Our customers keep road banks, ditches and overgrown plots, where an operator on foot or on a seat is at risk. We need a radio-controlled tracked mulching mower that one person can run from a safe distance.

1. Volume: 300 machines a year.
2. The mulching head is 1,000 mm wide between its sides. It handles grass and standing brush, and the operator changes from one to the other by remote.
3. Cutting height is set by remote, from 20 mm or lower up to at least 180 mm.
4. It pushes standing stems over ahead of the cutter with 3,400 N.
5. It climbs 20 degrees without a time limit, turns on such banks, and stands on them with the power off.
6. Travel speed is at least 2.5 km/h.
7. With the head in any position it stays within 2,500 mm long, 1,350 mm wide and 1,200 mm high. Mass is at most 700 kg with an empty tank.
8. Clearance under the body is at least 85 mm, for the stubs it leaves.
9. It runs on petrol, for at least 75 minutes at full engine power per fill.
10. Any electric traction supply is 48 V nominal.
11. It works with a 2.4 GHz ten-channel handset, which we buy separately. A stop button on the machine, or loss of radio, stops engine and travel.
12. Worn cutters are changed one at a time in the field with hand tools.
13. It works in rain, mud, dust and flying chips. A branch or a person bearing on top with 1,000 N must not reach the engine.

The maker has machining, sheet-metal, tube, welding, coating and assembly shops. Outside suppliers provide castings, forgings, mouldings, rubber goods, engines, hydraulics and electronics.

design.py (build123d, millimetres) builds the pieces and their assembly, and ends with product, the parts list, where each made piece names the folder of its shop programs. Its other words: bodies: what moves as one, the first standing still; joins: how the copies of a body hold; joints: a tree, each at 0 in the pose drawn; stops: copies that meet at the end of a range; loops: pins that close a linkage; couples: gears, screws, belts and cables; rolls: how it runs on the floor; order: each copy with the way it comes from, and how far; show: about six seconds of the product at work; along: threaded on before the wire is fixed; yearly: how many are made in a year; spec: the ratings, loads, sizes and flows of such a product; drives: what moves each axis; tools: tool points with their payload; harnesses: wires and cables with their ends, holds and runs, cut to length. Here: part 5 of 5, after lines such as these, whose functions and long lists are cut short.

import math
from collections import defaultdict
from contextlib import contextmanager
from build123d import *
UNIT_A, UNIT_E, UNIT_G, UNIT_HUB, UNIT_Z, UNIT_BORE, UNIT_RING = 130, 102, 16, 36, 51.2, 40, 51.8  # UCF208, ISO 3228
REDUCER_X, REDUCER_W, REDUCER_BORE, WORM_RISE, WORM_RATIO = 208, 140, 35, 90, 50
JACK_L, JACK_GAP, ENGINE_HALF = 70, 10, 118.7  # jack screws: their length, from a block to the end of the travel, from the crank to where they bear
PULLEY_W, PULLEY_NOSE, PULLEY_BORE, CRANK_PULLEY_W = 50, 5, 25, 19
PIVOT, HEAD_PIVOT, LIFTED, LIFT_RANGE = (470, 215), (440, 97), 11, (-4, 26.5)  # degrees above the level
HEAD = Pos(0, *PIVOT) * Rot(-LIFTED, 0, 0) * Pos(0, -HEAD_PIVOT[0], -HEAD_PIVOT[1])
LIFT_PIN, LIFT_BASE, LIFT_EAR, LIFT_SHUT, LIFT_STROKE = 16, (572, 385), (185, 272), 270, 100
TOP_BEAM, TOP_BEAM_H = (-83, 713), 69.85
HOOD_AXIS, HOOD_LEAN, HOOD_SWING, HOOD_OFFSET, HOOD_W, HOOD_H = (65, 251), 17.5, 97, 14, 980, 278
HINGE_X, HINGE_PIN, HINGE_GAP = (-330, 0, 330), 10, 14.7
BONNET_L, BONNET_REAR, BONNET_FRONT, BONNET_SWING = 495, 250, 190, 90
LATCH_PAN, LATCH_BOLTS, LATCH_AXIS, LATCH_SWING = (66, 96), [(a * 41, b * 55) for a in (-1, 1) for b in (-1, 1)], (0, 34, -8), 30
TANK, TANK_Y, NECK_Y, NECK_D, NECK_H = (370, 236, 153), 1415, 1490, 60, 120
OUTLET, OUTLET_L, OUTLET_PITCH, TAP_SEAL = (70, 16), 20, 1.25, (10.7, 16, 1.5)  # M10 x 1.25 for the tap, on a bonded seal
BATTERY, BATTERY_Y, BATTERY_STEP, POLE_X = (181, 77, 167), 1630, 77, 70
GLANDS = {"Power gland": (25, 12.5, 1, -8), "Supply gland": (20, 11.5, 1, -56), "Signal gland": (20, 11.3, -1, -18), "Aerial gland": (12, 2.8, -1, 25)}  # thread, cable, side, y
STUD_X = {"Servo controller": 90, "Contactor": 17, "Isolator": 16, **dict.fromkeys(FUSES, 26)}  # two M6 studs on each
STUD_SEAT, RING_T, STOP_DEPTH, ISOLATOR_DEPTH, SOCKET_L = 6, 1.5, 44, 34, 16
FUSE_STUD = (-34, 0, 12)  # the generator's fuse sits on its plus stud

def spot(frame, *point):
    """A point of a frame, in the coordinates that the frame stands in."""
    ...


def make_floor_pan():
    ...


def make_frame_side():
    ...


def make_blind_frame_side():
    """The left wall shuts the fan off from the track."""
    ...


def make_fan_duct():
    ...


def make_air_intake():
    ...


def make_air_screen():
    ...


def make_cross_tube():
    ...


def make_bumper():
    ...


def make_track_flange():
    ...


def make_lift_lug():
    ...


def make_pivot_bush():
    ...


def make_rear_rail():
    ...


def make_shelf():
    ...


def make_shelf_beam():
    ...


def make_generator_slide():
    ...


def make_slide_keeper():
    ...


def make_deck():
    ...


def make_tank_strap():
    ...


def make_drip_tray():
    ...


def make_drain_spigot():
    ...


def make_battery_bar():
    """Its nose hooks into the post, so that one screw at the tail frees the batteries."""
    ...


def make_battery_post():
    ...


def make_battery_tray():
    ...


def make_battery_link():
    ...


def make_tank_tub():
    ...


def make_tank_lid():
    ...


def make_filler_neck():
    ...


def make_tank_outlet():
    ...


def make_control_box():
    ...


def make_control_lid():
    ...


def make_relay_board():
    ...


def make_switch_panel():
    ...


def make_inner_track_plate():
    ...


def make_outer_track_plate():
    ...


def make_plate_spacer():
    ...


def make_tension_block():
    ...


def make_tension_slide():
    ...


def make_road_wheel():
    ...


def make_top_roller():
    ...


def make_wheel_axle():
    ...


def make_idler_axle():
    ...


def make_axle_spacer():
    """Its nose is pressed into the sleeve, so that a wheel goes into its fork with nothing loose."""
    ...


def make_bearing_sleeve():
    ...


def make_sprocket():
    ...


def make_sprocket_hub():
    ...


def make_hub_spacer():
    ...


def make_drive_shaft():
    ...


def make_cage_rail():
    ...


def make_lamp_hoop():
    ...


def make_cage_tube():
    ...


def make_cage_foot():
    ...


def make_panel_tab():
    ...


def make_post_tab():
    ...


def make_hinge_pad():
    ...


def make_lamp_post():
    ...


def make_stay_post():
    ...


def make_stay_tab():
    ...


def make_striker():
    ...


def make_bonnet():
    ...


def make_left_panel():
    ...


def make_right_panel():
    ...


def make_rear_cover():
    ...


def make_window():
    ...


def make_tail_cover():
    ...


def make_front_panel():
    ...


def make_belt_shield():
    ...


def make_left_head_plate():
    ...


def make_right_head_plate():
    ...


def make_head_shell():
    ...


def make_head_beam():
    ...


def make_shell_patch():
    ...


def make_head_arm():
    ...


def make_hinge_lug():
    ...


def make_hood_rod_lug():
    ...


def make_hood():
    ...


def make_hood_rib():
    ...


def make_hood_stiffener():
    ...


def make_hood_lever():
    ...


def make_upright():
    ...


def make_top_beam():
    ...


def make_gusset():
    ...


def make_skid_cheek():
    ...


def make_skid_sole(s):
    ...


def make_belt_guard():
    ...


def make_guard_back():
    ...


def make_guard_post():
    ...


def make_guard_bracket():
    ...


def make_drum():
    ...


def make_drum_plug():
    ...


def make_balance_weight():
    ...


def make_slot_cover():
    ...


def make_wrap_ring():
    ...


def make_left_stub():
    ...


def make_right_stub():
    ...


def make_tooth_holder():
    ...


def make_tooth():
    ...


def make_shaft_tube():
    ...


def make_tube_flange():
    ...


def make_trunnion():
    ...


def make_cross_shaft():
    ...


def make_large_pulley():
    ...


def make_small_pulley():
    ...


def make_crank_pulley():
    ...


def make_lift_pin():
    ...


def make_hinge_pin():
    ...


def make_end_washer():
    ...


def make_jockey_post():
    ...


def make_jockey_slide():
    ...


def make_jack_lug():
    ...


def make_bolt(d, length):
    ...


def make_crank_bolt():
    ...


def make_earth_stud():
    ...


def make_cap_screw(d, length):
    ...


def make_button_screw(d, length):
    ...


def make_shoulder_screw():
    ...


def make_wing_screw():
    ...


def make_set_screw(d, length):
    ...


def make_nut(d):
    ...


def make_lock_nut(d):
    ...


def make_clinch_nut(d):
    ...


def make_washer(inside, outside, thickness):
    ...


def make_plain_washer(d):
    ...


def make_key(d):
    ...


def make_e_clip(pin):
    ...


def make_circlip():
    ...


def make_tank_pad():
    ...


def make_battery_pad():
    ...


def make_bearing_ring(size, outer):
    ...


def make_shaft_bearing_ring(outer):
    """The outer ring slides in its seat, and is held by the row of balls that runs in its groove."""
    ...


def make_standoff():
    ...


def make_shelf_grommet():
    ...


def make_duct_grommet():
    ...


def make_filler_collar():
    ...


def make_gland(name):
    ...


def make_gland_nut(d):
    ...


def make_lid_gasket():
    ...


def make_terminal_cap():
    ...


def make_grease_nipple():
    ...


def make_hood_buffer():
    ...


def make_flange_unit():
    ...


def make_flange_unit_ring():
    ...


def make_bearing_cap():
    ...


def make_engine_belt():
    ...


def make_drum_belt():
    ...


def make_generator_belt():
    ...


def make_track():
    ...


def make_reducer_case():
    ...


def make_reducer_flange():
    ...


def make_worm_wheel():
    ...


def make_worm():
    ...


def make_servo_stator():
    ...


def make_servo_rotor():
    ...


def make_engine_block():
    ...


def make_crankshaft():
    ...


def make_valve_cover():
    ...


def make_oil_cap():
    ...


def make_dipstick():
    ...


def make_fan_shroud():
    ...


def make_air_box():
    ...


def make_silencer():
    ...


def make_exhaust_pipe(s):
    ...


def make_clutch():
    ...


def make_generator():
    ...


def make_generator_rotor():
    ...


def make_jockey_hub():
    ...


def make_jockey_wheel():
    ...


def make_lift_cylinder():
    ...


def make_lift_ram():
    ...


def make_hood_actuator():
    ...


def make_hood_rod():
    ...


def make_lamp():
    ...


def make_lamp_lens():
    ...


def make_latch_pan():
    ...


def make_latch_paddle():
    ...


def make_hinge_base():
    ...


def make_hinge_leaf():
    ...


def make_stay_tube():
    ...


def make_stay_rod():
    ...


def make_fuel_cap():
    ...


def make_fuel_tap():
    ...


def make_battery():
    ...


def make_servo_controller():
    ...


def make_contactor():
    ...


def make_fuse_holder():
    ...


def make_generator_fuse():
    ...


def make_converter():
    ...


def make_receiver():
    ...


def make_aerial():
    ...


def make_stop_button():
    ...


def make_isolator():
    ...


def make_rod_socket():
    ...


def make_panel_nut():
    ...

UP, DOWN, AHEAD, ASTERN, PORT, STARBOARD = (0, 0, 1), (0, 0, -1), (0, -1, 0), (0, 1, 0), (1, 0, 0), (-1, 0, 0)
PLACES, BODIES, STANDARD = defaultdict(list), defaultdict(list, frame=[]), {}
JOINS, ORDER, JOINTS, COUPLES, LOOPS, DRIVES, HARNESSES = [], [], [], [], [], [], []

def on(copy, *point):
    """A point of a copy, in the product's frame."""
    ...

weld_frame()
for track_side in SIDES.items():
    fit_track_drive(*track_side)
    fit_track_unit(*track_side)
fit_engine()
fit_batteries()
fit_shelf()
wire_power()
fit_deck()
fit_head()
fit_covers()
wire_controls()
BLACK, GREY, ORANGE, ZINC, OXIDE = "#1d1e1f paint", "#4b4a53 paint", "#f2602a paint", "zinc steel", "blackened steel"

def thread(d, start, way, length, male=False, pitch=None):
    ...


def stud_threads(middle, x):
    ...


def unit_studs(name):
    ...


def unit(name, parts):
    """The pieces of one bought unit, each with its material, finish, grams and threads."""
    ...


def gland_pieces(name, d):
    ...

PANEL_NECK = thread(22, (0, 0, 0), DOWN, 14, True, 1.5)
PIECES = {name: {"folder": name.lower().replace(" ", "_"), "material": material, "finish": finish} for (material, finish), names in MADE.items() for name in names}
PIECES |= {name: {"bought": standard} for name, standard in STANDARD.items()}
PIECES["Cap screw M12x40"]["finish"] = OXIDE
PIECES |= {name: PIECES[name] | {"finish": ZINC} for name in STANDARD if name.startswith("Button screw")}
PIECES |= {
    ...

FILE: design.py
    **unit("bonded seal M10, 10.7 x 16 x 1.5, nitrile", {"Tap seal": ("steel", ZINC, 1)}),
    **unit("sealed lead-acid battery 12 V 20 Ah", {"Battery": ("ABS", "black plastic", 6000, *stud_threads((0, 0, BATTERY[2]), POLE_X))}),
    **unit("two-channel servo controller 48 V, 2 x 40 A, 2 x 100 A peak, with brake outputs and opto-isolated command input", {
        "Servo controller": ("aluminium", "aluminium", 2200, *unit_studs("Servo controller"))}),
    **unit("contactor 48 V 200 A, coil 12 V", {"Contactor": ("PA6", "black plastic", 450, *unit_studs("Contactor"))}),
    **unit("fuse 58 V 100 A in its holder", {"Main fuse": ("PA6", "black plastic", 120, *unit_studs("Main fuse"))}),
    **unit("terminal fuse 58 V 100 A on its holder bar, for an M6 stud", {
        "Generator fuse": ("copper", "tin", 60, thread(6, spot(Pos(FUSE_STUD), 0, 0, STUD_SEAT), UP, 12, True))}),
    **unit("fuse 58 V 15 A in its holder", {"Converter fuse": ("PA6", "black plastic", 110, *unit_studs("Converter fuse"))}),
    **unit("fuse 32 V 30 A in its holder", {"Battery fuse": ("PA6", "black plastic", 110, *unit_studs("Battery fuse"))}),
    **unit("isolated DC-DC charger 48 V to 13.8 V 20 A, with battery and load terminals for 40 A", {"Converter": ("aluminium", "aluminium", 500)}),
    **unit("radio receiver 2.4 GHz, 10 channels, serial output with failsafe, 5 V, SMA socket", {"Receiver": ("ABS", "black plastic", 15)}),
    **unit("panel aerial 2.4 GHz, 22 mm neck, with its lead", {"Aerial": ("ABS", "black plastic", 50, PANEL_NECK)}),
    **unit("emergency stop button 22 mm, 40 mm head, twist release, 1 NC and 1 NO", {"Stop button": ("PA6", "red plastic", 55, PANEL_NECK)}),
    **unit("battery isolator switch 48 V 125 A with an auxiliary contact, 22 mm neck", {"Isolator": ("PA6", "red plastic", 130, PANEL_NECK, *stud_threads((0, 0, ISOLATOR_DEPTH), STUD_X["Isolator"]))}),
    **unit("sealed bulkhead socket for a 2-pin Deutsch DTP plug, 25 A, 22 mm neck", {"Rod socket": ("PA6", "black plastic", 18, PANEL_NECK)}),
    **unit("panel nut M22 x 1.5", {"Panel nut": ("PA6", "grey plastic", 4, thread(22, (0, 0, 0), UP, 6, pitch=1.5))}),
    **{name: entry for gland, (d, *_) in GLANDS.items() for name, entry in gland_pieces(gland, d).items()},
}


def copies(piece, shape):
    return [at * shape for at in PLACES[piece]]


if __name__ == "__main__":
    assembly = Compound(children=[
        *copies("Floor pan", make_floor_pan()),  # Floor pan
        *copies("Frame side", make_frame_side()),  # Frame side
        *copies("Blind frame side", make_blind_frame_side()),  # Blind frame side
        *copies("Cross tube", make_cross_tube()),  # Cross tube
        *copies("Bumper", make_bumper()),  # Bumper
        *copies("Track flange", make_track_flange()),  # Track flange
        *copies("Lift lug", make_lift_lug()),  # Lift lug
        *copies("Rear rail", make_rear_rail()),  # Rear rail
        *copies("Inner track plate", make_inner_track_plate()),  # Inner track plate
        *copies("Outer track plate", make_outer_track_plate()),  # Outer track plate
        *copies("Plate spacer", make_plate_spacer()),  # Plate spacer
        *copies("Tension block", make_tension_block()),  # Tension block
        *copies("Tension slide", make_tension_slide()),  # Tension slide
        *copies("Left head plate", make_left_head_plate()),  # Left head plate
        *copies("Right head plate", make_right_head_plate()),  # Right head plate
        *copies("Head shell", make_head_shell()),  # Head shell
        *copies("Head beam", make_head_beam()),  # Head beam
        *copies("Shell patch", make_shell_patch()),  # Shell patch
        *copies("Head arm", make_head_arm()),  # Head arm
        *copies("Hinge lug", make_hinge_lug()),  # Hinge lug
        *copies("Hood rod lug", make_hood_rod_lug()),  # Hood rod lug
        *copies("Hood", make_hood()),  # Hood
        *copies("Hood rib", make_hood_rib()),  # Hood rib
        *copies("Hood lever", make_hood_lever()),  # Hood lever
        *copies("Hood stiffener", make_hood_stiffener()),  # Hood stiffener
        *copies("Upright", make_upright()),  # Upright
        *copies("Top beam", make_top_beam()),  # Top beam
        *copies("Gusset", make_gusset()),  # Gusset
        *copies("Drum", make_drum()),  # Drum
        *copies("Drum plug", make_drum_plug()),  # Drum plug
        *copies("Balance weight", make_balance_weight()),  # Balance weight
        *copies("Left stub", make_left_stub()),  # Left stub
        *copies("Right stub", make_right_stub()),  # Right stub
        *copies("Slot cover", make_slot_cover()),  # Slot cover
        *copies("Wrap ring", make_wrap_ring()),  # Wrap ring
        *copies("Tooth holder", make_tooth_holder()),  # Tooth holder
        *copies("Shaft tube", make_shaft_tube()),  # Shaft tube
        *copies("Tube flange", make_tube_flange()),  # Tube flange
        *copies("Skid cheek", make_skid_cheek()),  # Skid cheek
        *copies("Left sole", make_skid_sole(1)),  # Left sole
        *copies("Right sole", make_skid_sole(-1)),  # Right sole
        *copies("Guard bracket", make_guard_bracket()),  # Guard bracket
        *copies("Trunnion", make_trunnion()),  # Trunnion
        *copies("End washer", make_end_washer()),  # End washer
        *copies("Cage rail", make_cage_rail()),  # Cage rail
        *copies("Lamp hoop", make_lamp_hoop()),  # Lamp hoop
        *copies("Cage tube", make_cage_tube()),  # Cage tube
        *copies("Cage foot", make_cage_foot()),  # Cage foot
        *copies("Panel tab", make_panel_tab()),  # Panel tab
        *copies("Post tab", make_post_tab()),  # Post tab
        *copies("Hinge pad", make_hinge_pad()),  # Hinge pad
        *copies("Lamp post", make_lamp_post()),  # Lamp post
        *copies("Striker", make_striker()),  # Striker
        *copies("Shelf", make_shelf()),  # Shelf
        *copies("Shelf beam", make_shelf_beam()),  # Shelf beam
        *copies("Generator slide", make_generator_slide()),  # Generator slide
        *copies("Slide keeper", make_slide_keeper()),  # Slide keeper
        *copies("Fan duct", make_fan_duct()),  # Fan duct
        *copies("Air intake", make_air_intake()),  # Air intake
        *copies("Air screen", make_air_screen()),  # Air screen
        *copies("Deck", make_deck()),  # Deck
        *copies("Switch panel", make_switch_panel()),  # Switch panel
        *copies("Filler neck", make_filler_neck()),  # Filler neck
        *copies("Tank outlet", make_tank_outlet()),  # Tank outlet
        *copies("Drip tray", make_drip_tray()),  # Drip tray
        *copies("Drain spigot", make_drain_spigot()),  # Drain spigot
        *copies("Battery post", make_battery_post()),  # Battery post
        *copies("Stay post", make_stay_post()),  # Stay post
        *copies("Stay tab", make_stay_tab()),  # Stay tab
        *copies("Axle spacer", make_axle_spacer()),  # Axle spacer
        *copies("Bearing sleeve", make_bearing_sleeve()),  # Bearing sleeve
        *copies("Hub spacer", make_hub_spacer()),  # Hub spacer
        *copies("Jockey post", make_jockey_post()),  # Jockey post
        *copies("Jockey slide", make_jockey_slide()),  # Jockey slide
        *copies("Jack lug", make_jack_lug()),  # Jack lug
        *copies("Bonnet", make_bonnet()),  # Bonnet
        *copies("Left panel", make_left_panel()),  # Left panel
        *copies("Right panel", make_right_panel()),  # Right panel
        *copies("Front panel", make_front_panel()),  # Front panel
        *copies("Control box", make_control_box()),  # Control box
        *copies("Control lid", make_control_lid()),  # Control lid
        *copies("Rear cover", make_rear_cover()),  # Rear cover
        *copies("Tail cover", make_tail_cover()),  # Tail cover
        *copies("Belt guard", make_belt_guard()),  # Belt guard
        *copies("Battery tray", make_battery_tray()),  # Battery tray
        *copies("Battery bar", make_battery_bar()),  # Battery bar
        *copies("Tank tub", make_tank_tub()),  # Tank tub
        *copies("Tank lid", make_tank_lid()),  # Tank lid
        *copies("Tank strap", make_tank_strap()),  # Tank strap
        *copies("Belt shield", make_belt_shield()),  # Belt shield
        *copies("Guard back", make_guard_back()),  # Guard back
        *copies("Guard post", make_guard_post()),  # Guard post
        *copies("Road wheel", make_road_wheel()),  # Road wheel
        *copies("Top roller", make_top_roller()),  # Top roller
        *copies("Sprocket hub", make_sprocket_hub()),  # Sprocket hub
        *copies("Drive shaft", make_drive_shaft()),  # Drive shaft
        *copies("Cross shaft", make_cross_shaft()),  # Cross shaft
        *copies("Large pulley", make_large_pulley()),  # Large pulley
        *copies("Small pulley", make_small_pulley()),  # Small pulley
        *copies("Crank pulley", make_crank_pulley()),  # Crank pulley
        *copies("Wheel axle", make_wheel_axle()),  # Wheel axle
        *copies("Idler axle", make_idler_axle()),  # Idler axle
        *copies("Lift pin", make_lift_pin()),  # Lift pin
        *copies("Sprocket", make_sprocket()),  # Sprocket
        *copies("Tooth", make_tooth()),  # Tooth
        *copies("Hinge pin", make_hinge_pin()),  # Hinge pin
        *copies("Pivot bush", make_pivot_bush()),  # Pivot bush
        *copies("Battery link", make_battery_link()),  # Battery link
        *copies("Window", make_window()),  # Window
        *copies("Relay board", make_relay_board()),  # Relay board
        *copies("Clinch nut M6", make_clinch_nut(6)),  # Clinch nut M6
        *copies("Cap screw M8x25", make_cap_screw(8, 25)),  # Cap screw M8x25
        *copies("Bolt M10x20", make_bolt(10, 20)),  # Bolt M10x20
        *copies("Bolt M10x90", make_bolt(10, 90)),  # Bolt M10x90
        *copies("Nut M10", make_nut(10)),  # Nut M10
        *copies("Plain washer M16", make_plain_washer(16)),  # Plain washer M16
        *copies("Lock nut M16", make_lock_nut(16)),  # Lock nut M16
        *copies("Bolt M14x40", make_bolt(14, 40)),  # Bolt M14x40
        *copies("Bolt M10x25", make_bolt(10, 25)),  # Bolt M10x25
        *copies("Bolt M10x30", make_bolt(10, 30)),  # Bolt M10x30
        *copies("Bolt M10x45", make_bolt(10, 45)),  # Bolt M10x45
        *copies("Lock nut M14", make_lock_nut(14)),  # Lock nut M14
        *copies("Set screw M8x6", make_set_screw(8, 6)),  # Set screw M8x6
        *copies("Cap screw M5x30", make_cap_screw(5, 30)),  # Cap screw M5x30
        *copies("Plain washer M10", make_plain_washer(10)),  # Plain washer M10
        *copies("Bolt M6x10", make_bolt(6, 10)),  # Bolt M6x10
        *copies("Lock nut M6", make_lock_nut(6)),  # Lock nut M6
        *copies("Plain washer M6", make_plain_washer(6)),  # Plain washer M6
        *copies("Bolt M6x16", make_bolt(6, 16)),  # Bolt M6x16
        *copies("Bolt M10x70", make_bolt(10, JACK_L)),  # Bolt M10x70
        *copies("Crank bolt", make_crank_bolt()),  # Crank bolt
        *copies("Earth stud", make_earth_stud()),  # Earth stud
        *copies("Bolt M8x20", make_bolt(8, 20)),  # Bolt M8x20
        *copies("Bolt M6x12", make_bolt(6, 12)),  # Bolt M6x12
        *copies("Clinch nut M5", make_clinch_nut(5)),  # Clinch nut M5
        *copies("Button screw M3x8", make_button_screw(3, 8)),  # Button screw M3x8
        *copies("Bolt M14x45", make_bolt(14, 45)),  # Bolt M14x45
        *copies("Cap screw M12x40", make_cap_screw(12, 40)),  # Cap screw M12x40
        *copies("Lock nut M10", make_lock_nut(10)),  # Lock nut M10
        *copies("Hinge pin clip", make_e_clip(HINGE_PIN)),  # Hinge pin clip
        *copies("Bolt M16x40", make_bolt(16, 40)),  # Bolt M16x40
        *copies("Bolt M12x35", make_bolt(12, 35)),  # Bolt M12x35
        *copies("Lock nut M12", make_lock_nut(12)),  # Lock nut M12
        *copies("Bolt M8x16", make_bolt(8, 16)),  # Bolt M8x16
        *copies("Bolt M8x65", make_bolt(8, 65)),  # Bolt M8x65
        *copies("Set screw M6x16", make_set_screw(6, 16)),  # Set screw M6x16
        *copies("Bolt M12x65", make_bolt(12, 65)),  # Bolt M12x65
        *copies("Bolt M8x25", make_bolt(8, 25)),  # Bolt M8x25
        *copies("Lock nut M8", make_lock_nut(8)),  # Lock nut M8
        *copies("Lift pin clip", make_e_clip(LIFT_PIN)),  # Lift pin clip
        *copies("Button screw M5x8", make_button_screw(5, 8)),  # Button screw M5x8
        *copies("Button screw M5x12", make_button_screw(5, 12)),  # Button screw M5x12
        *copies("Lock nut M5", make_lock_nut(5)),  # Lock nut M5
        *copies("Button screw M5x16", make_button_screw(5, 16)),  # Button screw M5x16
        *copies("Button screw M6x12", make_button_screw(6, 12)),  # Button screw M6x12
        *copies("Wheel bearing inner", make_bearing_ring(6005, outer=False)),  # Wheel bearing inner
        *copies("Wheel bearing outer", make_bearing_ring(6005, outer=True)),  # Wheel bearing outer
        *copies("Shaft bearing inner", make_shaft_bearing_ring(outer=False)),  # Shaft bearing inner
        *copies("Shaft bearing outer", make_shaft_bearing_ring(outer=True)),  # Shaft bearing outer
        *copies("Circlip", make_circlip()),  # Circlip
        *copies("Shoulder screw", make_shoulder_screw()),  # Shoulder screw
        *copies("Wing screw", make_wing_screw()),  # Wing screw
        *copies("Standoff", make_standoff()),  # Standoff
        *copies("Key 8", make_key(PULLEY_BORE)),  # Key 8
        *copies("Key 10", make_key(REDUCER_BORE)),  # Key 10
        *copies("Key 12", make_key(UNIT_BORE)),  # Key 12
        *copies("Panel washer", make_washer(6.4, 18, 1.6)),  # Panel washer
        *copies("Grease nipple", make_grease_nipple()),  # Grease nipple
        *copies("Hood buffer", make_hood_buffer()),  # Hood buffer
        *copies("Flange unit", make_flange_unit()),  # Flange unit
        *copies("Flange unit ring", make_flange_unit_ring()),  # Flange unit ring
        *copies("Bearing cap", make_bearing_cap()),  # Bearing cap
        *copies("Track", make_track()),  # Track
        *copies("Engine belt", make_engine_belt()),  # Engine belt
        *copies("Drum belt", make_drum_belt()),  # Drum belt
        *copies("Generator belt", make_generator_belt()),  # Generator belt
        *copies("Battery pad", make_battery_pad()),  # Battery pad
        *copies("Tank pad", make_tank_pad()),  # Tank pad
        *copies("Lid gasket", make_lid_gasket()),  # Lid gasket
        *copies("Filler collar", make_filler_collar()),  # Filler collar
        *copies("Terminal cap", make_terminal_cap()),  # Terminal cap
        *copies("Power gland", make_gland("Power gland")),  # Power gland
        *copies("Supply gland", make_gland("Supply gland")),  # Supply gland
        *copies("Signal gland", make_gland("Signal gland")),  # Signal gland
        *copies("Aerial gland", make_gland("Aerial gland")),  # Aerial gland
        *copies("Gland nut M12", make_gland_nut(12)),  # Gland nut M12
        *copies("Gland nut M20", make_gland_nut(20)),  # Gland nut M20
        *copies("Gland nut M25", make_gland_nut(25)),  # Gland nut M25
        *copies("Shelf grommet", make_shelf_grommet()),  # Shelf grommet
        *copies("Duct grommet", make_duct_grommet()),  # Duct grommet
        *copies("Reducer case", make_reducer_case()),  # Reducer case
        *copies("Reducer flange", make_reducer_flange()),  # Reducer flange
        *copies("Worm wheel", make_worm_wheel()),  # Worm wheel
        *copies("Worm", make_worm()),  # Worm
        *copies("Servo stator", make_servo_stator()),  # Servo stator
        *copies("Servo rotor", make_servo_rotor()),  # Servo rotor
        *copies("Engine block", make_engine_block()),  # Engine block
        *copies("Crankshaft", make_crankshaft()),  # Crankshaft
        *copies("Fan shroud", make_fan_shroud()),  # Fan shroud
        *copies("Air box", make_air_box()),  # Air box
        *copies("Silencer", make_silencer()),  # Silencer
        *copies("Front exhaust pipe", make_exhaust_pipe(1)),  # Front exhaust pipe
        *copies("Rear exhaust pipe", make_exhaust_pipe(-1)),  # Rear exhaust pipe
        *copies("Valve cover", make_valve_cover()),  # Valve cover
        *copies("Oil cap", make_oil_cap()),  # Oil cap
        *copies("Dipstick", make_dipstick()),  # Dipstick
        *copies("Clutch", make_clutch()),  # Clutch
        *copies("Generator", make_generator()),  # Generator
        *copies("Generator rotor", make_generator_rotor()),  # Generator rotor
        *copies("Jockey hub", make_jockey_hub()),  # Jockey hub
        *copies("Jockey wheel", make_jockey_wheel()),  # Jockey wheel
        *copies("Lift cylinder", make_lift_cylinder()),  # Lift cylinder
        *copies("Lift ram", make_lift_ram()),  # Lift ram
        *copies("Hood actuator", make_hood_actuator()),  # Hood actuator
        *copies("Hood rod", make_hood_rod()),  # Hood rod
        *copies("Lamp", make_lamp()),  # Lamp
        *copies("Lamp lens", make_lamp_lens()),  # Lamp lens
        *copies("Latch pan", make_latch_pan()),  # Latch pan
        *copies("Latch paddle", make_latch_paddle()),  # Latch paddle
        *copies("Hinge base", make_hinge_base()),  # Hinge base
        *copies("Hinge leaf", make_hinge_leaf()),  # Hinge leaf
        *copies("Stay tube", make_stay_tube()),  # Stay tube
        *copies("Stay rod", make_stay_rod()),  # Stay rod
        *copies("Fuel cap", make_fuel_cap()),  # Fuel cap
        *copies("Fuel tap", make_fuel_tap()),  # Fuel tap
        *copies("Tap seal", make_washer(*TAP_SEAL)),  # Tap seal
        *copies("Battery", make_battery()),  # Battery
        *copies("Servo controller", make_servo_controller()),  # Servo controller
        *copies("Contactor", make_contactor()),  # Contactor
        *copies("Main fuse", make_fuse_holder()),  # Main fuse

        *copies("Generator fuse", make_generator_fuse()),  # Generator fuse
        *copies("Converter fuse", make_fuse_holder()),  # Converter fuse
        *copies("Battery fuse", make_fuse_holder()),  # Battery fuse
        *copies("Converter", make_converter()),  # Converter
        *copies("Receiver", make_receiver()),  # Receiver
        *copies("Aerial", make_aerial()),  # Aerial
        *copies("Stop button", make_stop_button()),  # Stop button
        *copies("Isolator", make_isolator()),  # Isolator
        *copies("Rod socket", make_rod_socket()),  # Rod socket
        *copies("Panel nut", make_panel_nut()),  # Panel nut
    ])

product = {
    "name": "Radio-controlled tracked mulching mower, 1000 mm",
    "yearly": 300,
    "pieces": PIECES,
    "bodies": BODIES,
    "joins": JOINS,
    "joints": JOINTS,
    "stops": [{"joint": "bonnet", "at": BONNET_SWING, "between": ["Hinge leaf-1", "Hinge base-1"]},
              {"joint": "latch", "at": LATCH_SWING, "between": ["Latch paddle-1", "Latch pan-1"]},
              {"joint": "hood", "at": 0, "between": ["Hood-1", "Hood buffer-1"]}],
    "loops": LOOPS,
    "couples": COUPLES,
    "drives": DRIVES,
    "tools": [{"on": "Drum-1", "at": spot(HEAD, 0, 0, 0), "payload_kg": 0}],  # the head is the only load
    "rolls": {"along": AHEAD, "wheels": [["left sprocket", "Sprocket-1"], ["right sprocket", "Sprocket-2"]]},
    "harnesses": HARNESSES,
    "order": ORDER,
    "show": [{"light": True, "seconds": 0.3},
             {"move": {"lift": LIFT_RANGE[1] - LIFTED, "drum": 360}, "seconds": 1.2},
             {"move": {"lift": 1 - LIFTED, "drum": 1080}, "seconds": 1.2},
             {"move": {"roll": 600, "drum": 2880}, "seconds": 2, "steady": True},
             {"move": {"hood": HOOD_SWING, "roll": 900, "drum": 3960}, "seconds": 1.3, "steady": True},
             {"move": {"hood": 0, "lift": 0, "roll": 0}, "seconds": 1.5}],
    "spec": {"grams": 530000,
             "volts": 48,
             "loads": [{"on": "Top beam-1", "newtons": 3400, "way": ASTERN, "at": spot(HEAD, 0, *TOP_BEAM)}],  # what the tracks grip with
             "flows": [{"of": "petrol", "in": on("Filler neck-1", 0, 0, NECK_H - 5), "out": on("Fuel tap-1", 0, 0, 32), "bore": 4}]},
}
